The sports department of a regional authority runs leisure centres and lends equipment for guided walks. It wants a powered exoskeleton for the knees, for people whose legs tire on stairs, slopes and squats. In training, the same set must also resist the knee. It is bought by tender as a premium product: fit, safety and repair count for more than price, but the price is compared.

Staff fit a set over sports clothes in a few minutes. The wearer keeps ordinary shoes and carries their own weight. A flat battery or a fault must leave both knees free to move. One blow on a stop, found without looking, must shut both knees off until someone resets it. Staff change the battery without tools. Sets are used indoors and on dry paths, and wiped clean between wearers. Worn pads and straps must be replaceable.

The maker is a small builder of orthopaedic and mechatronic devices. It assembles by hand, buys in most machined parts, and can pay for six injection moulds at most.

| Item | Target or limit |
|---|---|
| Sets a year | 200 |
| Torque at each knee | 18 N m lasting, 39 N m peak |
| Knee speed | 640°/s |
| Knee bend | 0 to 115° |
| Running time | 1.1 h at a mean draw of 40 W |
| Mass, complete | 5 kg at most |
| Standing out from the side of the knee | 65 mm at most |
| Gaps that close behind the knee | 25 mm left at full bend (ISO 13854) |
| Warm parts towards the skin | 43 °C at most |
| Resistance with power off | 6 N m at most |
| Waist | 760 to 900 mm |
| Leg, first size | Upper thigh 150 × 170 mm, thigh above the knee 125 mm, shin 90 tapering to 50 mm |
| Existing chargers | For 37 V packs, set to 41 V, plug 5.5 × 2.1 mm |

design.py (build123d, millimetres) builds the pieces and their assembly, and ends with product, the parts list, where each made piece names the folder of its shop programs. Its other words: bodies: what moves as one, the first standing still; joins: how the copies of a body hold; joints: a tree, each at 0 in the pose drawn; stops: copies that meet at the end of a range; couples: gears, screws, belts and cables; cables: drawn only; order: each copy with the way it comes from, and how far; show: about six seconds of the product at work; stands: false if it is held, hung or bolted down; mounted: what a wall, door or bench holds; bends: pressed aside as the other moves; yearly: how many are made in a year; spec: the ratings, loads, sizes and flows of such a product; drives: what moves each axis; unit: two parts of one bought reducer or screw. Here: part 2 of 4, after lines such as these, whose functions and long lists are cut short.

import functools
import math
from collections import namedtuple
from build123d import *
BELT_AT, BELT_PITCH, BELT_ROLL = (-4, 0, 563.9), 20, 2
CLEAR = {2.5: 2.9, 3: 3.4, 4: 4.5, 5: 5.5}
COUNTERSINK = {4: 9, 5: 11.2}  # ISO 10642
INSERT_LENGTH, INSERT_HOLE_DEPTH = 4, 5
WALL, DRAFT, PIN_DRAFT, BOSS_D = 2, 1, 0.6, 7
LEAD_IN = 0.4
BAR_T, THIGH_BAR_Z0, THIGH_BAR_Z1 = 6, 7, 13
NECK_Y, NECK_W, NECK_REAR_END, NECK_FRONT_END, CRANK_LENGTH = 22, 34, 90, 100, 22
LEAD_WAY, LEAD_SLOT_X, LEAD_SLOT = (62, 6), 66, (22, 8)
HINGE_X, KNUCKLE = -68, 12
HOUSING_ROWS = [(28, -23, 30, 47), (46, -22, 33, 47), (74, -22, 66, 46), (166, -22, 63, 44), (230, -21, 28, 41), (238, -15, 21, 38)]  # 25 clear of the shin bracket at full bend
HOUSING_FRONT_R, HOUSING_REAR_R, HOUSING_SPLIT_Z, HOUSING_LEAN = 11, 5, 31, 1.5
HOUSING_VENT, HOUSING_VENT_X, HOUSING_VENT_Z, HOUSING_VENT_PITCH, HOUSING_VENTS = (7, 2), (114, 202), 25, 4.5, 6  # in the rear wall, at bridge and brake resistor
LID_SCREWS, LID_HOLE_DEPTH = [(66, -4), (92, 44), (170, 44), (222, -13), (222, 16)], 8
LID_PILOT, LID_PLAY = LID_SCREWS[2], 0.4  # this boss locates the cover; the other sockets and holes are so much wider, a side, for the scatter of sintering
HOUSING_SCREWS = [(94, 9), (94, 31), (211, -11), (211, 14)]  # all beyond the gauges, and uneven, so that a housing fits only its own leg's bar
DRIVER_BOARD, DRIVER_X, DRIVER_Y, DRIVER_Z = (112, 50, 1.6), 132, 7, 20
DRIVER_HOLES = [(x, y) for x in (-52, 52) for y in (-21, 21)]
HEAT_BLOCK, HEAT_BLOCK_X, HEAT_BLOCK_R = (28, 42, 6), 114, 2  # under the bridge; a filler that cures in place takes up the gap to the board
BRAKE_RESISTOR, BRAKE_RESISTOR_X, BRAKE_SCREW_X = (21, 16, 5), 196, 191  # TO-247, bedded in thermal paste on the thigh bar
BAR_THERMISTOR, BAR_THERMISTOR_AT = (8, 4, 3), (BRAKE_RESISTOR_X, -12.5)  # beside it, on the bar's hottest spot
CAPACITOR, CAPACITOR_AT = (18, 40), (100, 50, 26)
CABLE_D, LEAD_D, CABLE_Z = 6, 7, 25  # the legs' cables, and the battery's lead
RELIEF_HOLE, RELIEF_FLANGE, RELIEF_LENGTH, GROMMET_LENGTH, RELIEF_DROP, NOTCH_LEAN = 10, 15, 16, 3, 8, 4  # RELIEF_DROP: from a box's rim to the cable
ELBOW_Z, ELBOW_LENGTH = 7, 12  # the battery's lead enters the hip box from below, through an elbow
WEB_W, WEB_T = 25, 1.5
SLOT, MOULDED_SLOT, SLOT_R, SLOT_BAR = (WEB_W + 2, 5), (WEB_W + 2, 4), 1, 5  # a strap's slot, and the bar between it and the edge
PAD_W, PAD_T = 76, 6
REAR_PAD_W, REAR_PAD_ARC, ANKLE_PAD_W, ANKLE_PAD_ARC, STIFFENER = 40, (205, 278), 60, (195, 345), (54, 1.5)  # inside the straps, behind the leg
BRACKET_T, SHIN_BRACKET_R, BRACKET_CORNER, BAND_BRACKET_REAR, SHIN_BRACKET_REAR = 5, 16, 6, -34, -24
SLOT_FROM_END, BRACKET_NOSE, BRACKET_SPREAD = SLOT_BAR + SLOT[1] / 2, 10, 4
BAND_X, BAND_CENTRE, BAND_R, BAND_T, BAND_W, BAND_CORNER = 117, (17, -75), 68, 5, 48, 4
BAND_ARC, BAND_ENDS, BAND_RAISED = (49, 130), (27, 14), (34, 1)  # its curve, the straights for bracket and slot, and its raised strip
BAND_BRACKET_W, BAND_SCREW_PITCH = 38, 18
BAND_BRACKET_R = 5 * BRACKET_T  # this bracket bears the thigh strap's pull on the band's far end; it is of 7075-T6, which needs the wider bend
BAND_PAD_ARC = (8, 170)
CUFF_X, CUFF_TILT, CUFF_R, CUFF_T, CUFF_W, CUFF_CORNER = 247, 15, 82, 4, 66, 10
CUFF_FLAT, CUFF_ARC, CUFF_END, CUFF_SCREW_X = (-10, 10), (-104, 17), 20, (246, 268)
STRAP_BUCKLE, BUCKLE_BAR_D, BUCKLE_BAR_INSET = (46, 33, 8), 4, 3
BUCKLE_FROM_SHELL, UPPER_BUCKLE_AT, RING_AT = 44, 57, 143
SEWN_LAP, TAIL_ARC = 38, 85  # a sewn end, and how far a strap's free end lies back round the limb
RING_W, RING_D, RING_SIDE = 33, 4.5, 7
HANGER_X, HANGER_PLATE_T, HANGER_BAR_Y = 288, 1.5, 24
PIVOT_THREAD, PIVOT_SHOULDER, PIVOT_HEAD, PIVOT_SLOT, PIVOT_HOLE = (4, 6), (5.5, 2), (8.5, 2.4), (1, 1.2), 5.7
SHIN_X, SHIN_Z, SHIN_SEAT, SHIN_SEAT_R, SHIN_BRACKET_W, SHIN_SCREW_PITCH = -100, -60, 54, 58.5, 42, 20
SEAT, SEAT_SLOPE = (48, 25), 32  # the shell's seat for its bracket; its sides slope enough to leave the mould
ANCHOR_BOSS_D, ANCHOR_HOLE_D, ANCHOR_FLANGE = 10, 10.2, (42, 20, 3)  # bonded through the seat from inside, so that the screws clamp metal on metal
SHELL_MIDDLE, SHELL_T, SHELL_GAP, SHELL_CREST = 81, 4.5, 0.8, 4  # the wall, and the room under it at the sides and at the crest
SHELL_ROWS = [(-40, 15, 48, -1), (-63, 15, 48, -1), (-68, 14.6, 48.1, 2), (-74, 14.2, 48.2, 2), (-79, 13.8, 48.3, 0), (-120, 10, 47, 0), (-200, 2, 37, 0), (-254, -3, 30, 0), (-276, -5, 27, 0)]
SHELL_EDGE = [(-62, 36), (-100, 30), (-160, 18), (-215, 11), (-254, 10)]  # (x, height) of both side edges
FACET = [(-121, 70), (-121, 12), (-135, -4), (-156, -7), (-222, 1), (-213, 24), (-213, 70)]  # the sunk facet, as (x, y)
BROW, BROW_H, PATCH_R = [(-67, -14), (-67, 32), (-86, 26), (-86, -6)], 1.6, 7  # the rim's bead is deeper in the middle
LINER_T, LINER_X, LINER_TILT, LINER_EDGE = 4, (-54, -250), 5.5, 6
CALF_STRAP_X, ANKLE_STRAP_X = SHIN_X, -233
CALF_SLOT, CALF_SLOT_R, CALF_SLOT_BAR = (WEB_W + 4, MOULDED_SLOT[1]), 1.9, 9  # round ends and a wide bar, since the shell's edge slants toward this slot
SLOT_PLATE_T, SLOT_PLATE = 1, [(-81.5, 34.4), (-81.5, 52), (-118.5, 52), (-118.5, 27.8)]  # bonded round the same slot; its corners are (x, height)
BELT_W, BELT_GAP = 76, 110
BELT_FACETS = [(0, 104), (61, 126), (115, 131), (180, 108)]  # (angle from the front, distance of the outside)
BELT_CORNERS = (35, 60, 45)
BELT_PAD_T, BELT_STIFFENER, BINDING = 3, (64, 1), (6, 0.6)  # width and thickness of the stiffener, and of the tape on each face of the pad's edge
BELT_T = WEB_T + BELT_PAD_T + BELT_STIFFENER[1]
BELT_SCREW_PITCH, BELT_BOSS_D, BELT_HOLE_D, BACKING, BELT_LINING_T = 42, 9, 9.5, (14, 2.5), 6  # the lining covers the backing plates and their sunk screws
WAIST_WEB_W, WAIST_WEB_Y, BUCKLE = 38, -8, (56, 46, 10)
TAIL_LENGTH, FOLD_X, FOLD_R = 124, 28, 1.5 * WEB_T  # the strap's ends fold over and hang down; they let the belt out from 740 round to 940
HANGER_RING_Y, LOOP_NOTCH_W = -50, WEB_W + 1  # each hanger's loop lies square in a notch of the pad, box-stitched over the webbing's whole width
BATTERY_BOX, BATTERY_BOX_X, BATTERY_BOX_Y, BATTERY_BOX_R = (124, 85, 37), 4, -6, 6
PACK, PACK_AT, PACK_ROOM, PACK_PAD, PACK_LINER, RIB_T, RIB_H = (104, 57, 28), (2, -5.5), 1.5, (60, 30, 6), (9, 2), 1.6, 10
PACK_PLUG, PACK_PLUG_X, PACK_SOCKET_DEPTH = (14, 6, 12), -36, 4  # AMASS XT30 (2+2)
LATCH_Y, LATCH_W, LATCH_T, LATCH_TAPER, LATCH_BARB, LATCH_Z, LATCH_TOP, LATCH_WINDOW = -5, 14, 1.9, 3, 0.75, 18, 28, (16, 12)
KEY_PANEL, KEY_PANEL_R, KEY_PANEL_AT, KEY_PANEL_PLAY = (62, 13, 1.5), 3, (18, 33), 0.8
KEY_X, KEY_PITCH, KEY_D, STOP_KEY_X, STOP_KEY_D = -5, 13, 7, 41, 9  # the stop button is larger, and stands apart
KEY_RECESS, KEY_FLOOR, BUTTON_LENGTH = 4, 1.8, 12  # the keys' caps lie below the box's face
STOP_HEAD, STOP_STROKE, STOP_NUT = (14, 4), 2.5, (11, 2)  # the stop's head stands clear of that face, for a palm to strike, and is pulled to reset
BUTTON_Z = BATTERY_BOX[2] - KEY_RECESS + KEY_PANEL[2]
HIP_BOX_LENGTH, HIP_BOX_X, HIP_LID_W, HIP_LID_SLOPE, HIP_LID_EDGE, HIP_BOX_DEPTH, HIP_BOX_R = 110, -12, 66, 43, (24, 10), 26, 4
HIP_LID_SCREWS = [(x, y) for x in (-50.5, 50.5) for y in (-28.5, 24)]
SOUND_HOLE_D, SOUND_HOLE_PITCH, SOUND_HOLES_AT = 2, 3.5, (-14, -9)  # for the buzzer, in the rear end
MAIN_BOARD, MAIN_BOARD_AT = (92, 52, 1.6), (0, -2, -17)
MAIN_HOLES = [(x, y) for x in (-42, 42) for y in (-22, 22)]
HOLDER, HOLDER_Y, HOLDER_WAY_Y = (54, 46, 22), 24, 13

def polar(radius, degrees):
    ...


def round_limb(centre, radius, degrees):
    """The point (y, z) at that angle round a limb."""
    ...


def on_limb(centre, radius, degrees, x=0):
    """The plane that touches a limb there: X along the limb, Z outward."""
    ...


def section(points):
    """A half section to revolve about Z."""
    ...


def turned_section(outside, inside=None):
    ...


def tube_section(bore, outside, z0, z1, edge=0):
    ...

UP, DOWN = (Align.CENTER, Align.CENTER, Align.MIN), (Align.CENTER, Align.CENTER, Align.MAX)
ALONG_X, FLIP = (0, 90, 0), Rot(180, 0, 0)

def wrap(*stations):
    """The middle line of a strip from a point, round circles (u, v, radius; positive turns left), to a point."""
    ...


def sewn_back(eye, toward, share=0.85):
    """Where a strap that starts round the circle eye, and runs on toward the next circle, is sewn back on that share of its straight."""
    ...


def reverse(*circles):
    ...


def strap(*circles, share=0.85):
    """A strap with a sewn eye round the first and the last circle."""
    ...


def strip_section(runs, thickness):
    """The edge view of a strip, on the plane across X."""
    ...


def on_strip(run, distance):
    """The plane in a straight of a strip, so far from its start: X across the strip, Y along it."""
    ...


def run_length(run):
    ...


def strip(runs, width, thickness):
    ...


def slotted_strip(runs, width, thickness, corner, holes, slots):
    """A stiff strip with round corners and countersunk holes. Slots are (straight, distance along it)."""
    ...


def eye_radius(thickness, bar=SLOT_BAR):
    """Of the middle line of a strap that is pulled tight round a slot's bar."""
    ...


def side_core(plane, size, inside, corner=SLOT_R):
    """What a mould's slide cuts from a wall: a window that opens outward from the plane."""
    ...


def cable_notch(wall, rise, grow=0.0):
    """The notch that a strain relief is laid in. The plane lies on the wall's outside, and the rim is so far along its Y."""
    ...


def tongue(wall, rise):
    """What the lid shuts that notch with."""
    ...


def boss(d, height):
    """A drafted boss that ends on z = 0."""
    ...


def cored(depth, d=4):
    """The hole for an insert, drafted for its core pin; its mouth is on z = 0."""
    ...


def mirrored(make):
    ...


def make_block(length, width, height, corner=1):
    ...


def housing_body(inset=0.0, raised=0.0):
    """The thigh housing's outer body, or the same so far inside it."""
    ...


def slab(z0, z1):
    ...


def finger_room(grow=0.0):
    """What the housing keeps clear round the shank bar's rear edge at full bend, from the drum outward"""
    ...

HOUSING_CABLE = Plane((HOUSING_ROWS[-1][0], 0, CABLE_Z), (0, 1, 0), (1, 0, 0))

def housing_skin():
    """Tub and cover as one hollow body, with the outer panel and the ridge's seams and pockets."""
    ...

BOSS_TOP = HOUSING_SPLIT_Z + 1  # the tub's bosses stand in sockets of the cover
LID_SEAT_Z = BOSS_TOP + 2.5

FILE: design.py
@functools.cache
def make_left_thigh_housing():
    floor = THIGH_BAR_Z1 + WALL
    with BuildPart() as part:
        add(housing_skin() & slab(0, HOUSING_SPLIT_Z))
        for spots, top in ((LID_SCREWS, BOSS_TOP), ([(DRIVER_X + x, DRIVER_Y + y) for x, y in DRIVER_HOLES], DRIVER_Z)):
            with Locations(*[(x, y, top) for x, y in spots]):
                add(boss(BOSS_D, top - floor + 0.5))
                add(cored(min(top - floor, LID_HOLE_DEPTH)), mode=Mode.SUBTRACT)
        add(finger_room(), mode=Mode.SUBTRACT)
        x, y, z = CAPACITOR_AT
        with BuildSketch(Plane.XY.offset(floor - 0.5)):  # saddles for the capacitor
            with Locations(*[(x + dx, y) for dx in (10, 30)]):
                Rectangle(1.8, 10)
        extrude(amount=z - floor - 6, taper=DRAFT)
        with Locations((x + CAPACITOR[1] / 2, y, z)):
            Cylinder(CAPACITOR[0] / 2 + 0.05, CAPACITOR[1], rotation=ALONG_X, mode=Mode.SUBTRACT)
        with BuildSketch(Plane.XY.offset(THIGH_BAR_Z1 - 1)):
            with Locations(*HOUSING_SCREWS):
                Circle(CLEAR[3] / 2)
            for size, spot in ((HEAT_BLOCK, (HEAT_BLOCK_X, DRIVER_Y)), (BRAKE_RESISTOR, (BRAKE_RESISTOR_X, 0)), (BAR_THERMISTOR, BAR_THERMISTOR_AT)):
                with Locations(spot):
                    RectangleRounded(size[0] + 1, size[1] + 1, 1.5)
            with Locations((LEAD_SLOT_X, NECK_Y)):
                SlotOverall(*LEAD_SLOT)
        extrude(amount=WALL + 2, mode=Mode.SUBTRACT)
        with BuildSketch(Plane.XZ.offset(-HOUSING_ROWS[2][1] + 1)):
            with Locations(*[(x, HOUSING_VENT_Z) for x in HOUSING_VENT_X]), GridLocations(HOUSING_VENT_PITCH, 0, HOUSING_VENTS, 1):
                SlotOverall(*HOUSING_VENT, rotation=90)
        extrude(amount=-WALL - 2.5, mode=Mode.SUBTRACT)
        add(cable_notch(HOUSING_CABLE, HOUSING_SPLIT_Z - CABLE_Z), mode=Mode.SUBTRACT)
    return part.part


@functools.cache
def make_left_thigh_cover():
    with BuildPart() as bosses:
        with Locations(*[(x, y, HOUSING_SPLIT_Z) for x, y in LID_SCREWS]):
            Cylinder(BOSS_D / 2 + WALL, 20, align=UP)
        add(housing_body(1.2), mode=Mode.INTERSECT)
    with BuildPart() as part:
        add(housing_skin() & slab(HOUSING_SPLIT_Z, 60))
        add(bosses.part)
        add(finger_room(), mode=Mode.SUBTRACT)
        add(tongue(HOUSING_CABLE, HOUSING_SPLIT_Z - CABLE_Z))
        for spot in LID_SCREWS:
            play = 0 if spot == LID_PILOT else LID_PLAY
            with Locations((*spot, LID_SEAT_Z)):
                Cylinder(3.2 + play, 20, align=UP, mode=Mode.SUBTRACT)
            with Locations((*spot, BOSS_TOP)):
                Cylinder(BOSS_D / 2 + 0.25 + play, 2, align=DOWN, mode=Mode.SUBTRACT)
                Cylinder(CLEAR[3] / 2 + play, 4, align=UP, mode=Mode.SUBTRACT)
    return part.part


def make_right_thigh_housing():
    return mirrored(make_left_thigh_housing)


def make_right_thigh_cover():
    return mirrored(make_left_thigh_cover)


def make_strain_relief(cable_d, length):
    """Moulded onto its cable. Its two flanges take a wall between them that lies from z = -2 to 0."""
    bore, neck, flange = cable_d / 2, RELIEF_HOLE / 2, RELIEF_FLANGE / 2
    with BuildPart() as part:
        revolve(section([(bore, -WALL - 2), (flange, -WALL - 2), (flange, -WALL), (neck, -WALL), (neck, 0), (flange, 0), (flange, length / 4 + 1), (bore + 2.2, length / 4 + 1.5),
                         (bore + 1, length), (bore, length)]), Axis.Z)
    return part.part


def make_elbow_grommet():
    """The same with a right angle moulded in: the lead leaves along X."""
    with BuildPart() as part:
        add(make_strain_relief(LEAD_D, GROMMET_LENGTH))
        Cylinder(LEAD_D / 2 + WALL, ELBOW_Z + LEAD_D / 2 + WALL, align=UP)
        chamfer(part.edges().group_by(Axis.Z)[-1], 1)
        with Locations(Pos(Z=ELBOW_Z) * Rot(ALONG_X)):
            Cone(LEAD_D / 2 + 1.2, LEAD_D / 2 + 0.8, ELBOW_LENGTH, align=UP)
            Cylinder(LEAD_D / 2, ELBOW_LENGTH, align=UP, mode=Mode.SUBTRACT)
        Cylinder(LEAD_D / 2, ELBOW_Z + LEAD_D / 2 + 0.5, align=UP, mode=Mode.SUBTRACT)
    return part.part


# ======== Cuffs, brackets, pads and straps. Each stands about its own middle plane x = 0, and is turned round for the right leg.

def bracket_runs(rear, z, centre, seat_r, seat, reach, bend_r):
    """A bracket's middle line: flat at z, then bent to lie on a seat, so far past the place where that touches the circle round the limb."""
    touch = Vector(round_limb(centre, seat_r + BRACKET_T / 2, seat))
    corner = touch - polar((z - touch.Y) / math.sin(math.radians(seat)), -seat)
    middle_r = bend_r + BRACKET_T / 2
    end = touch + polar(reach, -seat)
    return wrap((rear, z), (corner.X - middle_r * math.tan(math.radians(seat / 2)), z - middle_r, -middle_r), (end.X, end.Y))


def past(centre, radius, angle, distance):
    """The point so far on along the tangent at that angle round a limb."""
    return tuple(Vector(round_limb(centre, radius, angle)) + polar(distance, -angle))[:2]


def shell_row(x):
    """The height of the shin's centre, and its radius, at x."""
    a, b = next((a, b) for a, b in zip(SHELL_ROWS, SHELL_ROWS[1:]) if b[0] <= x)
    return [u + (v - u) * (x - a[0]) / (b[0] - a[0]) for u, v in zip(a[1:3], b[1:3])]


def shell_frame(hand=1):
    return Pos(0, 0, SHIN_Z) * Rot(-hand * SHELL_MIDDLE, 0, 0)


def in_plan(place):
    return (place.position.Y, place.position.Z)


SHIN_CENTRE = in_plan(shell_frame() * Pos(0, 0, shell_row(SHIN_X)[0]))
BAND_BRACKET = bracket_runs(BAND_BRACKET_REAR, THIGH_BAR_Z0 - BRACKET_T / 2, BAND_CENTRE, BAND_R + BAND_T, BAND_ARC[0], 0, BAND_BRACKET_R)
SHIN_BRACKET = bracket_runs(SHIN_BRACKET_REAR, KNUCKLE + BRACKET_T / 2, SHIN_CENTRE, SHIN_SEAT_R, SHIN_SEAT, BRACKET_NOSE, SHIN_BRACKET_R)
BRACKET_SLOTS = [(0, SLOT_FROM_END)]


def bracket_holes(runs, pitch, side):
    """Two screws into the bar or link, from that side, and two into the shell. Their cones take the shear, so that nothing slips in the holes."""
    rows = ((0, -runs[0].start.X, pitch + BRACKET_SPREAD, side), (1, run_length(runs[1]) - BRACKET_NOSE, pitch, 1))
    return [(straight, along, way * spread / 2, 5, face) for straight, along, spread, face in rows for way in (-1, 1)]


BAND_BRACKET_HOLES, SHIN_BRACKET_HOLES = bracket_holes(BAND_BRACKET, BAND_SCREW_PITCH, -1), bracket_holes(SHIN_BRACKET, SHIN_SCREW_PITCH, 1)


def make_band_bracket():
    return slotted_strip(BAND_BRACKET, BAND_BRACKET_W, BRACKET_T, BRACKET_CORNER, BAND_BRACKET_HOLES, BRACKET_SLOTS)


def make_shin_bracket():
    return slotted_strip(SHIN_BRACKET, SHIN_BRACKET_W, BRACKET_T, BRACKET_CORNER, SHIN_BRACKET_HOLES, BRACKET_SLOTS)


def band_runs(radius, beyond=0):
    """A line along the thigh band: the straight under the bracket, the curve, and the straight with the slot."""
    first, last = (past(BAND_CENTRE, radius, angle, side * (end + beyond)) for angle, end, side in zip(BAND_ARC, BAND_ENDS, (-1, 1)))
    return wrap(first, (*BAND_CENTRE, -radius), last)


BAND = band_runs(BAND_R + BAND_T / 2)
BAND_SLOTS = [(1, BAND_ENDS[1] - SLOT_FROM_END)]
BAND_THREADS = [Plane(on_strip(BAND[0], BAND_ENDS[0] - BRACKET_NOSE).location * Pos(side * BAND_SCREW_PITCH / 2, 0, BAND_T / 2)) for side in (-1, 1)]


def make_thigh_band():
    strip_w, strip_h = BAND_RAISED
    with BuildPart() as part:
        add(slotted_strip(BAND, BAND_W, BAND_T, BAND_CORNER, [], BAND_SLOTS))
        for side in (-1, 1):
            extrude(strip_section(band_runs(BAND_R + BAND_T, 1), 2 * strip_h).moved(Pos(X=side * strip_w / 2)), BAND_W, dir=(side, 0, 0), mode=Mode.SUBTRACT)
        with Locations(*BAND_THREADS):
            Hole(2.5, BAND_T)
    return part.part


CUFF_Z = THIGH_BAR_Z0 - CUFF_T - CUFF_R
CUFF_REAR, CUFF_FRONT = ((y, CUFF_Z) for y in CUFF_FLAT)


def round_thigh(radius, first, last, ends):
    """The stations of a strip that lies round the upper thigh, over the cuff's flat, with a straight at each end."""
    again = [(*CUFF_REAR, -radius)] if last > 180 else []
    return [past(CUFF_REAR, radius, first, -ends), (*CUFF_REAR, -radius), (*CUFF_FRONT, -radius), *again, past(CUFF_REAR if again else CUFF_FRONT, radius, last, ends)]


UPPER_CUFF = wrap(*round_thigh(CUFF_R + CUFF_T / 2, *CUFF_ARC, CUFF_END))
CUFF_SLOTS = [(0, SLOT_FROM_END), (2, CUFF_END - SLOT_FROM_END)]


def cuff_holes(hand):
    return [(1, spot.Y - CUFF_FLAT[0], hand * spot.X, 4, -1) for spot in (polar(x - CUFF_X, CUFF_TILT) for x in CUFF_SCREW_X)]


def make_left_upper_cuff():
    return slotted_strip(UPPER_CUFF, CUFF_W, CUFF_T, CUFF_CORNER, cuff_holes(1), CUFF_SLOTS)


def make_right_upper_cuff():
    return slotted_strip(UPPER_CUFF, CUFF_W, CUFF_T, CUFF_CORNER, cuff_holes(-1), CUFF_SLOTS)


def shin_loft(side, crest, bead=1):
    """A body over the shin: so far off it at the sides and at the crest."""
    wires = []
    for x, centre, radius, rim in SHELL_ROWS:
        y, z = round_limb((0, centre), radius + side + bead * rim, 82)
        with BuildLine(Plane.YZ.offset(x)) as line:
            ThreePointArc((-y, z), (0, centre + radius + crest + bead * rim), (y, z))
            Polyline((y, z), (y + 4, -30), (-y - 4, -30), (-y, z))
        wires.append(line.wire())
    return Solid.make_loft(wires, ruled=True)


def shell_patch(points, z0, z1, grow):
    """A prism over the shin from points (x, y), drafted to widen from z0 to z1."""
    with BuildPart() as part:
        with BuildSketch(Plane.XY.offset(z0)):
            Polygon(*points[::-1], align=None)
            fillet(vertices(), PATCH_R)
            if grow:
                offset(amount=grow)
        extrude(amount=abs(z1 - z0), dir=(0, 0, z1 - z0), taper=-2 * DRAFT)
    return part.part


@functools.cache
def shell_body(inset):
    """The shin shell's outer body, or the same so far inside it. The facet's floor lies on the liner."""
    side, crest, wall = SHELL_GAP + SHELL_T - inset, SHELL_CREST + SHELL_T - inset, SHELL_T - inset
    with BuildPart() as part:
        add(shin_loft(side, crest))
        add(shell_patch(BROW, 78, 40, -inset) & shin_loft(side + BROW_H, crest + BROW_H, 0))
        add(shell_patch(FACET, 4, 74, inset) - shin_loft(wall, wall, 0), mode=Mode.SUBTRACT)
    return part.part


def shell_edge(x, side, back):
    """The plane in the middle of the shell's wall at x, so far back from its inner (1) or outer (-1) edge."""
    (x0, z0), (x1, z1) = next((a, b) for a, b in zip(SHELL_EDGE, SHELL_EDGE[1:]) if b[0] <= x)
    centre, radius = shell_row(x)
    middle, edge = radius + SHELL_GAP + SHELL_T / 2 + 0.3, z0 + (z1 - z0) * (x - x0) / (x1 - x0) + 1
    return on_limb((0, centre), middle, side * math.degrees(math.acos((edge - centre) / middle) - back / middle), x)


SHELL_STRAPS = [(CALF_STRAP_X, 1, CALF_SLOT_BAR), (ANKLE_STRAP_X, 1, SLOT_BAR), (ANKLE_STRAP_X, -1, SLOT_BAR)]
SHELL_SLOTS = [shell_edge(x, side, bar + SLOT[1] / 2) for x, side, bar in SHELL_STRAPS]
SHELL_SEAT = on_limb((0, shell_row(SHIN_X)[0]), SHIN_SEAT_R, SHIN_SEAT - SHELL_MIDDLE, SHIN_X)
ANCHOR_THREADS = [(side * SHIN_SCREW_PITCH / 2, 0) for side in (-1, 1)]
ANCHOR_HOLES = [Plane(SHELL_SEAT.location * Pos(x, y)) for x, y in ANCHOR_THREADS]


def anchor_outline():
    with BuildSketch(Plane.XY.offset(-SHELL_T)) as sketch:
        RectangleRounded(*ANCHOR_FLANGE[:2], BRACKET_CORNER)
    return sketch.sketch


def make_shell_anchor():
    with BuildPart() as part:
        extrude(anchor_outline(), -ANCHOR_FLANGE[2])
        with Locations(*ANCHOR_THREADS):
            Cylinder(ANCHOR_BOSS_D / 2, SHELL_T, align=DOWN)
            Hole(2.5)
    return part.part


def shell_seat(inset):
    """A flat pad for the bracket's nose, or the hollow so far under it."""
    with BuildPart() as part:
        with BuildSketch(SHELL_SEAT.offset(-inset)):
            RectangleRounded(*(size - inset for size in SEAT), BRACKET_CORNER + 2 - inset / 2)
        extrude(amount=-10, taper=-SEAT_SLOPE)
    return part.part


def moulded_slot(wall):
    """A strap's slot in the shell: it runs along Y, as its slide does."""
    size, corner = (CALF_SLOT, CALF_SLOT_R) if wall is SHELL_SLOTS[0] else (MOULDED_SLOT, SLOT_R)
    return side_core(Plane(wall.origin, (1, 0, 0), (0, math.copysign(1, wall.origin.Y), 0)), size, 6.5, corner)


@functools.cache
def closed_shin_shell():
    (top, _), (bottom, _) = SHELL_EDGE[0], SHELL_EDGE[-1]
    with BuildPart() as part:
        add(shell_body(0))
        add(shell_seat(0))
        add(shell_body(SHELL_T), mode=Mode.SUBTRACT)
        add(shell_seat(SHELL_T), mode=Mode.SUBTRACT)
        with BuildSketch(Plane.XZ):
            Polygon(*SHELL_EDGE, (bottom - 2, 90), (top + 1.5, 90), align=None)
            fillet(vertices().filter_by(lambda v: v.X in (top, bottom)), 5)
        extrude(amount=80, both=True, mode=Mode.INTERSECT)
    return part.part


@functools.cache
def make_left_shin_shell():
    with BuildPart() as part:
        add(closed_shin_shell())
        add([moulded_slot(plane) for plane in SHELL_SLOTS], mode=Mode.SUBTRACT)
        with Locations(*ANCHOR_HOLES):
            Hole(ANCHOR_HOLE_D / 2, 2 * SHELL_T)
    return part.part


def make_right_shin_shell():
    return mirrored(make_left_shin_shell)


def make_left_slot_plate():
    """Lies on the shell's outside, round the calf strap's slot, and takes most of the strap's pull."""
    side, crest = SHELL_GAP + SHELL_T, SHELL_CREST + SHELL_T
    with BuildPart() as part:
        add(shin_loft(side + SLOT_PLATE_T, crest + SLOT_PLATE_T))
        with BuildSketch(Plane.XZ):
            Polygon(*SLOT_PLATE, align=None)
            fillet(vertices(), 3)
        extrude(amount=80, dir=(0, 1, 0), mode=Mode.INTERSECT)
        add(shin_loft(side, crest), mode=Mode.SUBTRACT)
        add(moulded_slot(SHELL_SLOTS[0]), mode=Mode.SUBTRACT)
    return part.part


def make_right_slot_plate():
    return mirrored(make_left_slot_plate)


LINER_FRAME = Pos(SHELL_ROWS[1][0], 0, SHELL_ROWS[1][1]) * Rot(0, -LINER_TILT, 0)
LINER_BOX = (LINER_X[1] - SHELL_ROWS[1][0], LINER_X[0] - SHELL_ROWS[1][0], LINER_EDGE)  # from x, to x, and the height of its edges


def shin_body(inset):
    """The wearer's shin with the liner on it, less inset, in the liner's frame."""
    rows = [SHELL_ROWS[0], *SHELL_ROWS[4:]]
    wires = [Wire.make_circle(radius - inset, Plane((x, 0, centre), (0, 0, -1), (1, 0, 0))) for x, centre, radius, _ in rows]
    return Solid.make_loft([w.moved(LINER_FRAME.inverse()) for w in wires], ruled=True)


def make_shin_liner():
    x0, x1, edge = LINER_BOX
    with BuildPart() as part:
        add(shin_body(0))
        add(shin_body(LINER_T), mode=Mode.SUBTRACT)
        with Locations((x0, 0, edge)):
            Box(x1 - x0, 150, 100, align=(Align.MIN, Align.CENTER, Align.MIN), mode=Mode.INTERSECT)
    return part.part


# The middle lines of pads and straps. The upper strap's free end, with its pull ring, lies on hook and loop
BAND_PAD = wrap(round_limb(BAND_CENTRE, BAND_R - PAD_T / 2 + 0.3, BAND_PAD_ARC[0]), (*BAND_CENTRE, PAD_T / 2 - BAND_R), round_limb(BAND_CENTRE, BAND_R - PAD_T / 2 + 0.3, BAND_PAD_ARC[1]))
UPPER_PAD = wrap(*round_thigh(CUFF_R - PAD_T / 2, CUFF_ARC[0] - 18, CUFF_ARC[0] + 330, PAD_T))
BAND_BAR = in_plan(on_strip(BAND[1], BAND_ENDS[1] - SLOT_BAR / 2).location)
CUFF_BARS = [in_plan(on_strip(UPPER_CUFF[straight], along).location) for straight, along in ((0, SLOT_BAR / 2), (2, CUFF_END - SLOT_BAR / 2))]
SHELL_BARS = [in_plan(shell_frame() * shell_edge(x, side, bar / 2).location) for x, side, bar in SHELL_STRAPS]
BRACKET_EYES = [(runs[0].start.X + SLOT_BAR / 2, runs[0].start.Y, -eye_radius(BRACKET_T)) for runs in (BAND_BRACKET, SHIN_BRACKET)]
BUCKLE_EYE_R, RING_EYE_R = (BUCKLE_BAR_D + WEB_T) / 2, (RING_D + WEB_T) / 2
Fastening = namedtuple("Fastening", "buckle anchor strap")


def buckle_bars(plane):
    return [in_plan(plane.location * Pos(0, side * (STRAP_BUCKLE[0] / 2 - BUCKLE_BAR_INSET))) for side in (-1, 1)]


def anchor(eye, plane):
    """The short strap from a shell's bar to a buckle."""
    return strap(eye, (*buckle_bars(plane)[0], -BUCKLE_EYE_R), share=0.45)


def fastening(eye, *circles):
    """From a shell's bar round the back of the limb: a buckle on its anchor, and a strap that is laced through the buckle and sewn round the last circle."""
    run, (u, v, radius) = wrap(eye, circles[0])[0], circles[0]
    plane, over = on_strip(run, BUCKLE_FROM_SHELL).offset(STRAP_BUCKLE[2] / 2), WEB_T + 0.2 - radius
    end = Vector(u, v) + polar(over, run.heading - TAIL_ARC + 90) + polar(5, run.heading - TAIL_ARC)
    return Fastening(plane, anchor(eye, plane), wrap((end.X, end.Y), (u, v, over), (*buckle_bars(plane)[1], BUCKLE_EYE_R), *circles, sewn_back(*reverse(*circles[-2:]))))


UPPER_BUCKLE = on_limb(CUFF_FRONT, CUFF_R + STRAP_BUCKLE[2] / 2, UPPER_BUCKLE_AT)
RING_BAR = round_limb(CUFF_FRONT, CUFF_R + 2 * WEB_T + RING_EYE_R, RING_AT)
CALF_EYE_R, SHELL_EYE_R = (eye_radius(SHELL_T, bar) + 2 for bar in (CALF_SLOT_BAR, SLOT_BAR))  # the shell tapers, so its bars lie aslant in the eyes
UPPER = Fastening(UPPER_BUCKLE, anchor((*CUFF_BARS[1], -eye_radius(CUFF_T)), UPPER_BUCKLE),
                  strap((*CUFF_BARS[0], eye_radius(CUFF_T)), (*CUFF_REAR, CUFF_R + WEB_T / 2), (*CUFF_FRONT, CUFF_R + WEB_T / 2), (*buckle_bars(UPPER_BUCKLE)[1], -BUCKLE_EYE_R),
                        (*CUFF_FRONT, -CUFF_R - 1.5 * WEB_T - 0.2), (*RING_BAR, RING_EYE_R)))
BEHIND_THIGH, BEHIND_CALF, BEHIND_ANKLE = [(5, -96, -52), (23, -62, -70)], [(-4, -76, -40), (22, -48, -66)], [(-22, -66, -32), (-22, -52, -32)]
THIGH = fastening((*BAND_BAR, -eye_radius(BAND_T)), *BEHIND_THIGH, BRACKET_EYES[0])
CALF = fastening((*SHELL_BARS[0], -CALF_EYE_R), *BEHIND_CALF, BRACKET_EYES[1])
ANKLE = fastening((*SHELL_BARS[1], -SHELL_EYE_R), *BEHIND_ANKLE, (*SHELL_BARS[2], -SHELL_EYE_R))


def inside_strap(circles, arc, inset):
    """The middle line of what lies so far inside a strap, between two angles round the limb."""
    first, last = inner = [(u, v, radius + WEB_T / 2 + inset) for u, v, radius in circles]
    return wrap(past(first[:2], -first[2], arc[0], -PAD_T), *inner, past(last[:2], -last[2], arc[1], PAD_T))


REAR_THIGH_PAD, CALF_PAD = (inside_strap(circles, REAR_PAD_ARC, PAD_T / 2) for circles in (BEHIND_THIGH, BEHIND_CALF))
ANKLE_STIFFENER, ANKLE_PAD = (inside_strap(BEHIND_ANKLE, ANKLE_PAD_ARC, inset) for inset in (STIFFENER[1] / 2, STIFFENER[1] + PAD_T / 2))
TAB_DROP, TAB_SLANT = 95, 6  # from the calf strap's middle to its pull ring
PULL_TAB = wrap((-WEB_W / 2, WEB_T / 2), (TAB_DROP, WEB_T / 2 + RING_EYE_R, RING_EYE_R), (TAB_DROP - 25, 1.5 * WEB_T + 0.2))


def make_band_pad():
    return strip(BAND_PAD, PAD_W, PAD_T)


def make_upper_pad():
    return strip(UPPER_PAD, PAD_W, PAD_T)


def make_rear_thigh_pad():
    return strip(REAR_THIGH_PAD, REAR_PAD_W, PAD_T)


def make_calf_pad():
    return strip(CALF_PAD, REAR_PAD_W, PAD_T)


def make_ankle_pad():
    return strip(ANKLE_PAD, ANKLE_PAD_W, PAD_T)


def make_ankle_stiffener():
    """Spreads the ankle strap's pull over the whole pad."""
    return slotted_strip(ANKLE_STIFFENER, *STIFFENER, BRACKET_CORNER, [], [])


def make_upper_strap():
    return strip(UPPER.strap, WEB_W, WEB_T)


def make_upper_anchor_strap():
    return strip(UPPER.anchor, WEB_W, WEB_T)


def make_thigh_strap():
    return strip(THIGH.strap, WEB_W, WEB_T)


def make_thigh_anchor_strap():
    return strip(THIGH.anchor, WEB_W, WEB_T)


def make_calf_strap():
    return strip(CALF.strap, WEB_W, WEB_T)


def make_calf_anchor_strap():
    return strip(CALF.anchor, WEB_W, WEB_T)


def make_ankle_strap():
    return strip(ANKLE.strap, WEB_W, WEB_T)


def make_ankle_anchor_strap():
    return strip(ANKLE.anchor, WEB_W, WEB_T)


def make_pull_tab():
    return strip(PULL_TAB, WEB_W, WEB_T)


def make_buckle(size, web):
    """A side release buckle along X, with a ladder lock at each end; its two halves are drawn shut, as one piece"""
    (length, width, thick), bars = size, size[0] - 2 * BUCKLE_BAR_INSET
    with BuildPart() as part:
        Box(length, width, thick)
        fillet(part.edges().filter_by(Axis.Z), 3)
        chamfer(part.edges().group_by(Axis.Z)[-1], 1.5)
        with GridLocations(bars + 2, 0, 2, 1):
            Box(16, web + 1, thick, mode=Mode.SUBTRACT)
        with GridLocations(0, width + 6, 1, 2):  # the two release arms lie in these recesses
            Cylinder(9, thick, mode=Mode.SUBTRACT)
        Box(length - 26, width - 18, thick - 4, mode=Mode.SUBTRACT)
        Box(12, width, thick - 4, mode=Mode.SUBTRACT)
        with Locations((9, 0, thick / 2)):
            Box(0.8, width, 1.2, mode=Mode.SUBTRACT)
        with GridLocations(bars, 0, 2, 1):
            Cylinder(BUCKLE_BAR_D / 2, web + 3, rotation=(90, 0, 0))
    return part.part


def make_adjuster():
    """A three-bar slide: both layers of the strap run under its outer bars and over the middle one."""
    with BuildPart() as part:
        with Locations((WEB_W / 2 + 2, 0), (-WEB_W / 2 - 2, 0)):
            Box(3, 22, 2 * WEB_T + 4.4)
        fillet(part.edges().filter_by(Axis.X), 1.5)
        with Locations((0, -7.5, WEB_T + 1), (0, 0, -WEB_T - 1), (0, 7.5, WEB_T + 1)):
            Box(WEB_W + 3, 4, 2)
    return part.part

def make_hanger_plate():
    """A webbing anchor: its screw is on the origin, its bar toward +Y."""
    with BuildPart() as part:
        with BuildSketch():
            with Locations((0, HANGER_BAR_Y + SLOT_BAR / 2 - SLOT_FROM_END)):
                RectangleRounded(SLOT[0] + 2 * SLOT_BAR, 2 * SLOT_FROM_END, SLOT_BAR)
                RectangleRounded(*SLOT, SLOT_R, mode=Mode.SUBTRACT)
            Polygon((-6, -3), (6, -3), (16, 13), (-16, 13), align=None)
            Circle(7)
            Circle(PIVOT_HOLE / 2, mode=Mode.SUBTRACT)
        extrude(amount=HANGER_PLATE_T)
    return part.part


def make_d_ring(side):
    """A D-ring: its straight bar lies along X, its bow toward +Y."""
    with BuildPart() as part:
        with BuildLine() as path:
            FilletPolyline((RING_W / 2, side), (RING_W / 2, 0), (-RING_W / 2, 0), (-RING_W / 2, side), radius=3)
            ThreePointArc((-RING_W / 2, side), (0, side + RING_W / 2), (RING_W / 2, side))
        with BuildSketch(Plane(path.wire() @ 0, z_dir=path.wire() % 0)):
            Circle(RING_D / 2)
        sweep(path=path.wire())
    return part.part


# ======== Belt and its boxes. A facet's frame has X along the belt, Y up and Z outward.

def facet(number, side=-1):
    angle, distance = BELT_FACETS[number]
    normal = polar(1, side * angle - 90)
    return Plane(normal * distance, polar(1, side * angle), normal)


def belt_circles(depth):
    """The corners of a line so deep under the belt's outside, from the wearer's front left round the back."""
    left = []
    for (a, da), (b, db), radius in zip(BELT_FACETS, BELT_FACETS[1:], BELT_CORNERS):
        na, nb = polar(1, a - 90), polar(1, b - 90)
        det = na.X * nb.Y - na.Y * nb.X
        left.append((((da - radius) * nb.Y - (db - radius) * na.Y) / det, ((db - radius) * na.X - (da - radius) * nb.X) / det, radius - depth))
    return left + [(-x, y, r) for x, y, r in left[::-1]]


def belt_line(depth, short=0.0):
    """The middle line of a layer, which ends so far short of the pad's ends."""
    x, y = BELT_GAP / 2 + short, BELT_FRONT + depth
    return wrap((x, y), *belt_circles(depth), (-x, y))


BELT_FRONT, PAD_DEPTH = -BELT_FACETS[0][1], WEB_T + BELT_PAD_T / 2
BELT_PAD, BELT_STIFFENER_LINE, BELT_LINING = belt_line(PAD_DEPTH), belt_line(BELT_T - BELT_STIFFENER[1] / 2, BINDING[0]), belt_line(BELT_T + BELT_LINING_T / 2)
STRIP_UPRIGHT = Plane((0, 0, 0), (0, 0, 1), (0, 1, 0)).location  # a strip's width upright, its middle line in plan
BELT_MOUNTS = [(1, -1, BATTERY_BOX_Y), (2, -1, -14), (1, 1, HOLDER_Y)]  # facet, side and height of each pair of screws
BELT_HOLES = [STRIP_UPRIGHT.inverse() * facet(n, side).location * Pos(x, y, -BELT_T / 2) for n, side, y in BELT_MOUNTS for x in (-BELT_SCREW_PITCH / 2, BELT_SCREW_PITCH / 2)]
WAIST_HOLES = [Pos(X=-WAIST_WEB_Y) * hole for hole in BELT_HOLES if abs(hole.position.X - WAIST_WEB_Y) < WAIST_WEB_W / 2]
LOOP_TOP = WAIST_WEB_Y + WAIST_WEB_W / 2
LOOP_NOTCHES = [STRIP_UPRIGHT.inverse() * facet(2, side).location * Pos(0, LOOP_TOP, -PAD_DEPTH) for side in (1, -1)]
BUCKLE_BAR_X, BUCKLE_Y = BUCKLE[0] / 2 - BUCKLE_BAR_INSET, BELT_FRONT + WEB_T / 2 - BUCKLE_EYE_R
FOLD_Y = BUCKLE_Y - BUCKLE_EYE_R
WAIST_STRAP = wrap((FOLD_X, FOLD_Y), (BUCKLE_BAR_X, BUCKLE_Y, -BUCKLE_EYE_R), *belt_circles(WEB_T / 2), (-BUCKLE_BAR_X, BUCKLE_Y, -BUCKLE_EYE_R), (-FOLD_X, FOLD_Y))
FOLD_SHIFT = math.pi * FOLD_R / math.sqrt(2)  # a fold at 45 degrees moves the tail so far outward and down
TAIL_Y, TAIL_TOP = FOLD_Y - 2 * FOLD_R, WAIST_WEB_W / 2 - FOLD_SHIFT
TAIL_END = Vector(TAIL_Y, -WAIST_WEB_W / 2 - 11.5) + polar(TAIL_LENGTH - WAIST_WEB_W - 11.5, -90 - BELT_PITCH)
WAIST_TAIL = wrap((TAIL_Y, TAIL_TOP), (TAIL_Y - 20, -WAIST_WEB_W / 2 - 8, -20), (TAIL_END.X, TAIL_END.Y))
LOOP_FLARE, LOOP_LAYER = -BELT_W / 2 - HANGER_RING_Y - 1, WEB_T / 2 + 0.05
HANGER_LOOP = wrap((LOOP_TOP - HANGER_RING_Y, LOOP_LAYER), (LOOP_FLARE, LOOP_LAYER + 6, -6), (0, 0, RING_EYE_R), (LOOP_FLARE, -LOOP_LAYER - 6, -6), (LOOP_TOP - HANGER_RING_Y, -LOOP_LAYER))


def belt_layer(runs, width, thickness, holes):
    with BuildPart() as part:
        extrude(strip_section(runs, thickness), width / 2, both=True)
        with Locations(*holes):
            Cylinder(BELT_HOLE_D / 2, 2 * BELT_T, mode=Mode.SUBTRACT)
    return part.part


def make_belt_pad():
    with BuildPart() as part:
        add(belt_layer(BELT_PAD, BELT_W, BELT_PAD_T, BELT_HOLES))
        with Locations(*LOOP_NOTCHES):
            Box(LOOP_NOTCH_W, BELT_W, 2 * BELT_PAD_T, align=(Align.CENTER, Align.MAX, Align.CENTER), mode=Mode.SUBTRACT)
    return part.part


def make_belt_stiffener():
    return belt_layer(BELT_STIFFENER_LINE, *BELT_STIFFENER, BELT_HOLES)


def make_belt_binding():
    """Tape folded round the pad's edge, and slit for the hangers' loops."""
    reach, thickness = BINDING
    with BuildPart() as part:
        extrude(strip_section(belt_line(PAD_DEPTH, -thickness), BELT_PAD_T + 2 * thickness), BELT_W / 2 + thickness, both=True)
        extrude(strip_section(BELT_PAD, BELT_PAD_T), BELT_W / 2, both=True, mode=Mode.SUBTRACT)
        extrude(strip_section(belt_line(PAD_DEPTH, reach), BELT_T), BELT_W / 2 - reach, both=True, mode=Mode.SUBTRACT)
        with Locations(*LOOP_NOTCHES):
            Box(LOOP_NOTCH_W, BELT_W, BELT_PAD_T, align=(Align.CENTER, Align.MAX, Align.CENTER), mode=Mode.SUBTRACT)
    return part.part


def make_belt_lining():
    return strip(BELT_LINING, BELT_W, BELT_LINING_T)


def waist_tail():
    """The strap's left end, in the belt's frame: a half turn about a line at 45 degrees, and the tail that hangs from it."""
    half, crease = WAIST_WEB_W / 2, WAIST_WEB_W * math.sqrt(2)
    fold = Plane((FOLD_X, FOLD_Y - FOLD_R, half), (0, 1, 0), (1, 0, -1))  # Z along the crease
    with BuildPart() as tail:
        with Locations((FOLD_X + FOLD_SHIFT + half, 0, 0)):
            add(strip(WAIST_TAIL, WAIST_WEB_W, WEB_T))
        split(bisect_by=Plane(fold.origin, z_dir=(1, 0, 1)), keep=Keep.BOTTOM)
    with BuildPart() as part:
        with BuildSketch(Plane.XZ.offset(-FOLD_Y)):
            Polygon((FOLD_X, half), (FOLD_X, -half), (FOLD_X + WAIST_WEB_W, -half), align=None)
        extrude(amount=WEB_T / 2, both=True)
        for share in (k / 8 for k in range(9)):
            with BuildSketch(fold.location * Rot(0, 0, 180 * share) * Pos(FOLD_R, 0, math.pi * FOLD_R * share) * Rot(90, 0, 0)):
                Rectangle(WEB_T, crease, align=(Align.CENTER, Align.MIN))
        loft()
        add(tail.part)
    return part.part


def make_waist_strap():
    """One length: from a tail through the buckle's ladder lock, round the back, and through the other lock to the other tail."""
    tail = waist_tail()
    with BuildPart() as part:
        add(belt_layer(WAIST_STRAP, WAIST_WEB_W, WEB_T, WAIST_HOLES))
        with Locations(STRIP_UPRIGHT.inverse()):
            add([tail, tail.mirror(Plane.YZ)])
    return part.part


def make_hanger_loop():
    return strip(HANGER_LOOP, WEB_W, WEB_T)


BELT_SCREW_X = (-BELT_SCREW_PITCH / 2, BELT_SCREW_PITCH / 2)


def make_backing_plate():
    """Lies between belt and lining, with its screws sunk toward the wearer"""
    width, thickness = BACKING
    with BuildPart() as part:
        with BuildSketch():
            SlotCenterToCenter(BELT_SCREW_PITCH, width)
        extrude(amount=thickness)
        with Locations(*[(x, 0, thickness) for x in BELT_SCREW_X]):
            CounterSinkHole(CLEAR[4] / 2, COUNTERSINK[4] / 2, counter_sink_angle=90)
    return part.part


def add_belt_bosses(mount):
    """Two bosses that reach through the belt and keep the screws from crushing it. The inserts' holes are blind"""
    with Locations(*[mount * Pos(x, 0, -BELT_T) * FLIP for x in BELT_SCREW_X]):
        add(boss(BELT_BOSS_D, BELT_T + 0.5))
        add(cored(BELT_T + 0.5, 5), mode=Mode.SUBTRACT)


KEYS = [(KEY_X + KEY_PITCH * k, KEY_PANEL_AT[1], KEY_D) for k in range(3)] + [(STOP_KEY_X, KEY_PANEL_AT[1], STOP_KEY_D)]
BATTERY_LEAD = Plane((-30, -BATTERY_BOX[1] / 2, WALL + RELIEF_DROP), (-1, 0, 0), (0, -1, 0))  # in the underside, behind the box's lower edge
CHARGE_SOCKET, CHARGE_SOCKET_HOLE = Plane((BATTERY_BOX[0] / 2, 32, 15), z_dir=(1, 0, 0)), 8.2
BATTERY_DRAFT, BATTERY_CEILING = DRAFT / 1.5, BATTERY_BOX[2] - WALL - 0.5
PACK_SOCKET = Plane((PACK_PLUG_X, PACK_AT[1] + PACK[1] / 2 - PACK_SOCKET_DEPTH, WALL + PACK[2] / 2), (1, 0, 0), (0, 1, 0))
LATCH_ENDS = [Pos(0, LATCH_Y) * Rot(0, 0, turn) for turn in (0, 180)]
LATCH_WALL = BATTERY_BOX[0] / 2 - WALL - LATCH_Z * math.tan(math.radians(BATTERY_DRAFT))  # the box's inside, where the barbs catch
LATCH_FACE = [(LATCH_WALL - 0.6, 0), (LATCH_WALL - 0.3, LATCH_Z)]


def battery_body(inset):
    length, height, depth = BATTERY_BOX
    with BuildPart() as part:
        with BuildSketch(Plane.XY.offset(WALL - inset)):
            RectangleRounded(length - 2 * inset, height - 2 * inset, BATTERY_BOX_R - inset)
        extrude(amount=depth - WALL - inset / 4, taper=BATTERY_DRAFT)
        chamfer(part.edges().group_by(Axis.Z)[-1], 2 - inset / 2)
    return part.part


def key_recess(wall=0.0):
    """The well in which the key panel lies, or the same with a wall round it."""
    with BuildPart() as part:
        with BuildSketch(Plane.XY.offset(BATTERY_BOX[2] - KEY_RECESS - wall)):
            with Locations(KEY_PANEL_AT):
                RectangleRounded(*(size + 0.6 + 2 * wall for size in KEY_PANEL[:2]), KEY_PANEL_R + 0.3 + wall)
        extrude(amount=KEY_RECESS + wall + 1, taper=-DRAFT)
    return part.part


def closed_battery_box():
    depth = BATTERY_BOX[2]
    with BuildPart() as part:
        add(battery_body(0))
        with BuildPart(mode=Mode.SUBTRACT):
            add(battery_body(WALL))
            add(key_recess(KEY_FLOOR), mode=Mode.SUBTRACT)
        add(key_recess(), mode=Mode.SUBTRACT)
        add(cable_notch(BATTERY_LEAD, RELIEF_DROP), mode=Mode.SUBTRACT)
        for x, y, d in KEYS:
            with Locations((x, y, depth - KEY_RECESS)):
                Hole(d / 2 + 0.1, KEY_FLOOR + 1)
    return part.part


def latch_windows():
    return [end * side_core(Plane((BATTERY_BOX[0] / 2, 0, LATCH_Z + LATCH_WINDOW[1] / 2 - 0.05), (0, 1, 0), (1, 0, 0)), LATCH_WINDOW, WALL + 1) for end in LATCH_ENDS]


def latch_prisms(profile):
    """A profile (x, z) at each end of the box, as wide as a latch."""
    narrower = LATCH_TOP * math.tan(math.radians(LATCH_TAPER))
    with BuildPart() as part:
        with BuildSketch(Plane.XZ):
            Polygon(*profile, align=None)
        extrude(amount=LATCH_W, both=True)
        with BuildSketch(Plane.YZ):
            Polygon((-LATCH_W / 2, 0), (LATCH_W / 2, 0), (LATCH_W / 2 - narrower, LATCH_TOP), (narrower - LATCH_W / 2, LATCH_TOP), align=None)
        extrude(amount=BATTERY_BOX[0], mode=Mode.INTERSECT)
    return [end * part.part for end in LATCH_ENDS]


def under_barbs():
    """Where the mould's steel reaches up through the back to form the barbs."""
    return latch_prisms([(BATTERY_BOX[0], 0), (BATTERY_BOX[0], LATCH_Z), *LATCH_FACE[::-1]])


def make_battery_box():
    with BuildPart() as part:
        add(closed_battery_box())
        add(latch_windows(), mode=Mode.SUBTRACT)
        with Locations(CHARGE_SOCKET):
            Hole(CHARGE_SOCKET_HOLE / 2, WALL + 1)
    return part.part


def make_battery_back():
    length, height, _ = BATTERY_BOX
    with BuildPart() as part:
        with BuildSketch():
            RectangleRounded(length, height, BATTERY_BOX_R)
        extrude(amount=WALL)
        add(under_barbs(), mode=Mode.SUBTRACT)
        with BuildSketch(Plane.XY.offset(WALL)):  # lips that locate the box
            with GridLocations(length - 2 * WALL - RIB_T - 0.6, 64, 2, 2):
                Rectangle(RIB_T, 8)
            with GridLocations(0, height - 2 * WALL - RIB_T - 0.6, 1, 2):
                Rectangle(30, RIB_T)
        extrude(amount=3, taper=DRAFT)
        with BuildSketch(Plane.XY.offset(WALL)):  # ribs round the pack
            with Locations(PACK_AT):
                with GridLocations(PACK[0] + 2 * PACK_ROOM + RIB_T, 34, 2, 2):
                    Rectangle(RIB_T, 10)
                with GridLocations(36, PACK[1] + 2 * PACK_ROOM + RIB_T, 2, 2):
                    Rectangle(16, RIB_T)
        extrude(amount=RIB_H, taper=DRAFT)
        (foot, _), (neck, _), barb = *LATCH_FACE, LATCH_WALL + LATCH_BARB
        root = [(foot - LATCH_T, WALL + 1), (foot - LATCH_T - 1, WALL), (foot - LATCH_T - 1, 0)]
        add(latch_prisms([*root, *LATCH_FACE, (barb, LATCH_Z), (barb - 0.1, LATCH_Z + 4), (neck - 0.2, LATCH_TOP), (neck - 1.4, LATCH_TOP)]))
        add(tongue(BATTERY_LEAD, RELIEF_DROP))
        add_belt_bosses(Pos(-BATTERY_BOX_X, 0, 0))
    return part.part


def make_battery_pack():
    with BuildPart() as part:
        with Locations((*PACK_AT, WALL)):
            add(make_block(*PACK, 3))
        with Locations(PACK_SOCKET):
            add(make_block(PACK_PLUG[0] - 0.04, PACK_PLUG[1] - 0.04, PACK_PLUG[2]), mode=Mode.SUBTRACT)
    return part.part


def pack_liner_line():
    """Round the inside of the ribs, from the middle of one end."""
    x, y, r = PACK[0] / 2 - 3, PACK[1] / 2 - 3, 3 + PACK_ROOM - PACK_LINER[1] / 2
    return wrap((x + r, 5), (x, y, r), (-x, y, r), (-x, -y, r), (x, -y, r), (x + r, -5))


def make_pack_liner():
    return strip(pack_liner_line(), *PACK_LINER)


def make_pack_pad():
    return make_block(*PACK_PAD, 3)


def make_key_panel():
    with BuildPart() as part:
        with BuildSketch():
            RectangleRounded(*KEY_PANEL[:2], KEY_PANEL_R)
            for x, _, d in KEYS:
                with Locations((x - KEY_PANEL_AT[0], 0)):
                    Circle((d + KEY_PANEL_PLAY) / 2, mode=Mode.SUBTRACT)
        extrude(amount=KEY_PANEL[2])
    return part.part


def make_button(d):
    """A sealed snap-in push button whose flange bears on z = 0; case and plunger are one piece"""
    r, wall = d / 2, KEY_FLOOR + KEY_PANEL[2]
    with BuildPart() as part:
        revolve(section([(0, -BUTTON_LENGTH), (r - 0.3, -BUTTON_LENGTH), (r - 0.3, -5), (r + 0.4, -wall), (r + 0.05, -wall), (r + 0.05, 0), (r + 1.1, 0), (r + 1.1, 0.6), (r - 0.2, 0.8),
                         (r - 0.4, 1.6), (0, 1.8)]), Axis.Z)
    return part.part


STOP_NUT_Z = -KEY_PANEL[2] - KEY_FLOOR


def make_stop_button():
    """A push-pull switch with a bush M9 x 0.75, whose flange bears on z = 0; case and plunger are one piece"""
    r, (head_d, head_h), under = STOP_KEY_D / 2, STOP_HEAD, BATTERY_BOX[2] - BUTTON_Z + STOP_STROKE
    with BuildPart() as part:
        revolve(section([(0, -BUTTON_LENGTH), (r - 0.5, -BUTTON_LENGTH), (r - 0.5, -8), (r, -7.5), (r, 0), (r + 1.1, 0), (r + 1.1, 1), (3, 1), (3, under), (head_d / 2, under),
                         (head_d / 2, under + head_h), (0, under + head_h)]), Axis.Z)
        fillet(part.edges().filter_by(GeomType.CIRCLE).group_by(Axis.Z)[-1], head_h / 2)
    return part.part


def make_stop_nut():
    with BuildPart() as part:
        with BuildSketch():
            RegularPolygon(STOP_NUT[0] / 2, 6, major_radius=False)
            Circle(STOP_KEY_D / 2, mode=Mode.SUBTRACT)
        extrude(amount=-STOP_NUT[1])
    return part.part


def make_charge_socket():
    with BuildPart() as part:
        revolve(section([(0, -13), (3.6, -13), (3.6, -4), (4.5, -WALL), (4.05, -WALL), (4.05, 0), (5.5, 0), (5.5, 1.5), (2.9, 1.5), (2.9, -8), (1, -8), (1, 0), (0, 0)]), Axis.Z)
    return part.part


# The hip box is drawn with its lid's outside on z = 0 and Y up the slope.
HIP_BOX_FRAME = Pos(HIP_BOX_X, *HIP_LID_EDGE) * Rot(HIP_LID_SLOPE - 90, 0, 0) * Pos(0, -HIP_LID_W / 2, 0)
HIP_BOX_CABLES = [Plane((x, y, -WALL - RELIEF_DROP), Vector(0, 0, 1).cross(Vector(outward)), outward)
                  for x, y, outward in ((HIP_BOX_LENGTH / 2, 4, (1, 0, 0)), (-HIP_BOX_LENGTH / 2, 8, (-1, 0, 0)), (34, -HIP_LID_W / 2, (0, -1, 0)))]


def hip_box_body(inset):
    """Seen from its end: lid, outer wall, bottom, and the back that lies on the belt."""
    foot, slope = (HIP_BOX_FRAME.inverse() * Pos(0, -BELT_W / 2, 0)).position, math.radians(HIP_LID_SLOPE)
    back = (HIP_LID_W / 2 + 10, 10 / math.tan(slope) - HIP_LID_EDGE[1] / math.sin(slope))
    with BuildPart() as part:
        with BuildSketch(Plane.YZ):
            Polygon((back[0], 10), (-back[0], 10), (-back[0], 1 - HIP_BOX_DEPTH), (foot.Y, foot.Z), back, align=None)
            fillet(vertices().sort_by(Axis.Y)[0], 5)
            if inset:
                offset(amount=-inset)
        extrude(amount=HIP_BOX_LENGTH, both=True)
        with BuildSketch(Plane.XY.offset(inset - WALL)):
            RectangleRounded(HIP_BOX_LENGTH - 2 * inset, HIP_LID_W - 2 * inset, HIP_BOX_R - inset)
        extrude(amount=-70, mode=Mode.INTERSECT)
    return part.part


HIP_BOX_BOSSES = [(x, y, -WALL) for x, y in HIP_LID_SCREWS] + [(MAIN_BOARD_AT[0] + x, MAIN_BOARD_AT[1] + y, MAIN_BOARD_AT[2]) for x, y in MAIN_HOLES]


def make_hip_box():
    with BuildPart() as part:
        add(hip_box_body(0))
        with BuildPart(mode=Mode.SUBTRACT):
            add(hip_box_body(WALL))
            with Locations(*HIP_BOX_BOSSES):
                Cylinder(BOSS_D / 2, 50, align=DOWN, mode=Mode.SUBTRACT)
        with Locations(*HIP_BOX_BOSSES):
            Hole(2, INSERT_HOLE_DEPTH)
        add([cable_notch(wall, RELIEF_DROP) for wall in HIP_BOX_CABLES], mode=Mode.SUBTRACT)
        with Locations(Plane((-HIP_BOX_LENGTH / 2, *SOUND_HOLES_AT), (0, 1, 0), (-1, 0, 0))), GridLocations(SOUND_HOLE_PITCH, SOUND_HOLE_PITCH, 4, 2):
            Hole(SOUND_HOLE_D / 2, WALL + 0.5)
        add_belt_bosses(HIP_BOX_FRAME.inverse() * Pos(0, BELT_MOUNTS[1][2], 0))
    return part.part


def make_hip_box_lid():
    with BuildPart() as part:
        with BuildSketch():
            RectangleRounded(HIP_BOX_LENGTH, HIP_LID_W, HIP_BOX_R)
        extrude(amount=-WALL)
        chamfer(part.edges().group_by(Axis.Z)[-1], 1)
        with Locations((0, 0, -WALL)), GridLocations(0, HIP_LID_W - 2 * WALL - 2.1, 1, 2):
            Box(50, 1.5, 1.5, align=DOWN)
        add([tongue(wall, RELIEF_DROP) for wall in HIP_BOX_CABLES])
        with Locations(*HIP_LID_SCREWS):
            Hole(CLEAR[3] / 2)
    return part.part


def make_cable_holder():
    """Takes the left leg's cable round from the back of the belt and lets it down."""
    length, height, depth = HOLDER
    with BuildPart() as part:
        Box(length, height, depth, align=UP)
        chamfer(part.edges().group_by(Axis.Z)[-1], 3)
        with BuildSketch():
            with Locations((0, -2)):
                RectangleRounded(length - 2 * WALL - 2, height - 2, 3)
            with GridLocations(BELT_SCREW_PITCH, 0, 2, 1):
                Circle(5.2, mode=Mode.SUBTRACT)
            with Locations((length / 2, HOLDER_WAY_Y)):
                Rectangle(10, CABLE_D + 4)
        extrude(amount=depth - 4, mode=Mode.SUBTRACT)
        add_belt_bosses(Pos())
    return part.part


# ======== Screws

def make_screw(d, length, button=True):
    head_d, head_h, key = {(2.5, True): (4.7, 1.5, 1.5), (3, True): (5.7, 1.65, 2), (4, True): (7.6, 2.2, 2.5), (3, False): (5.5, 3, 2.5)}[d, button]
    crown = [(head_d / 2, head_h * 0.2), (head_d * 0.4, head_h * 0.7), (head_d * 0.26, head_h)] if button else [(head_d / 2, head_h - 0.3), (head_d / 2 - 0.3, head_h)]
    with BuildPart() as part:
        revolve(section([(0, -length), (d / 2 - 0.3, -length), (d / 2, 0.3 - length), (d / 2, 0), (head_d / 2, 0), *crown, (0, head_h)]), Axis.Z)
        with BuildSketch(Plane.XY.offset(head_h)):
            RegularPolygon(key / 2, 6, major_radius=False)
        extrude(amount=-head_h * 0.55, mode=Mode.SUBTRACT)
    return part.part


def make_sunk_screw(d, length):
    head, key = COUNTERSINK[d] / 2, {4: 2.5, 5: 3}[d]
    with BuildPart() as part:
        revolve(section([(0, -length), (d / 2 - 0.4, -length), (d / 2, 0.4 - length), (d / 2, d / 2 - head), (head, 0), (0, 0)]), Axis.Z)
        with BuildSketch():
            RegularPolygon(key / 2, 6, major_radius=False)
        extrude(amount=-d * 0.4, mode=Mode.SUBTRACT)
    return part.part


def make_shoulder_screw():
    """Its shoulder bears on z = 0."""
    (d, length), (shoulder_d, under), (head_d, head_h), (slot_w, slot_depth) = PIVOT_THREAD, PIVOT_SHOULDER, PIVOT_HEAD, PIVOT_SLOT
    with BuildPart() as part:
        revolve(turned_section([(d / 2, -length, LEAD_IN), (d / 2, 0), (shoulder_d / 2, 0), (shoulder_d / 2, under), (head_d / 2, under), (head_d / 2, under + head_h, LEAD_IN)]), Axis.Z)
        with Locations((0, 0, under + head_h)):
            Box(head_d + 1, slot_w, slot_depth, align=DOWN, mode=Mode.SUBTRACT)
    return part.part


def make_insert(d):
    with BuildPart() as part:
        revolve(tube_section(d, d + 1, -INSERT_LENGTH, 0), Axis.Z)
    return part.part


# ======== Places

BELT = Pos(BELT_AT) * Rot(BELT_PITCH, 0, 0) * Rot(0, BELT_ROLL, 0)


def thigh(leg):
    return Pos(leg.knee_at) * Rot(0, 0, leg.hand * leg.yaw) * Rot(0, -leg.hand * leg.roll, 0) * Rot(-leg.pitch, 0, 0) * Plane((0, 0, 0), (0, 0, 1), (leg.hand, 0, 0)).location


def shank(leg):
    return thigh(leg) * Rot(0, 0, leg.hand * leg.bend)


def turned_round(leg):
    return Rot(0, 0, 90 - 90 * leg.hand)


def band(leg):
    return thigh(leg) * Pos(BAND_X, 0, 0) * turned_round(leg)


def upper(leg):
    return thigh(leg) * Pos(CUFF_X, 0, 0) * Rot(0, 0, -leg.hand * CUFF_TILT) * turned_round(leg)


def shin(leg, x=SHIN_X):
    return shank(leg) * Pos(x, 0, 0) * turned_round(leg)


def handed(leg, x, y, z=0):
    return Pos(x, leg.hand * y, z)


def in_eye(runs, bar, end=-1):
    """The place of a D-ring whose bar lies in a strip's last eye, its bow pointing on along the strip."""
    return Pos(0, *bar) * Rot(runs[end - 1].heading, 0, 0)


def circle_of(diameter, count, first):
    return [Rot(0, 0, first + 360 * k / count) * Pos(diameter / 2, 0) for k in range(count)]


Hanger = namedtuple("Hanger", "plate ring runs")


def hanger_loop(leg):
    return BELT * facet(2, leg.hand).location * Pos(0, HANGER_RING_Y, -PAD_DEPTH)
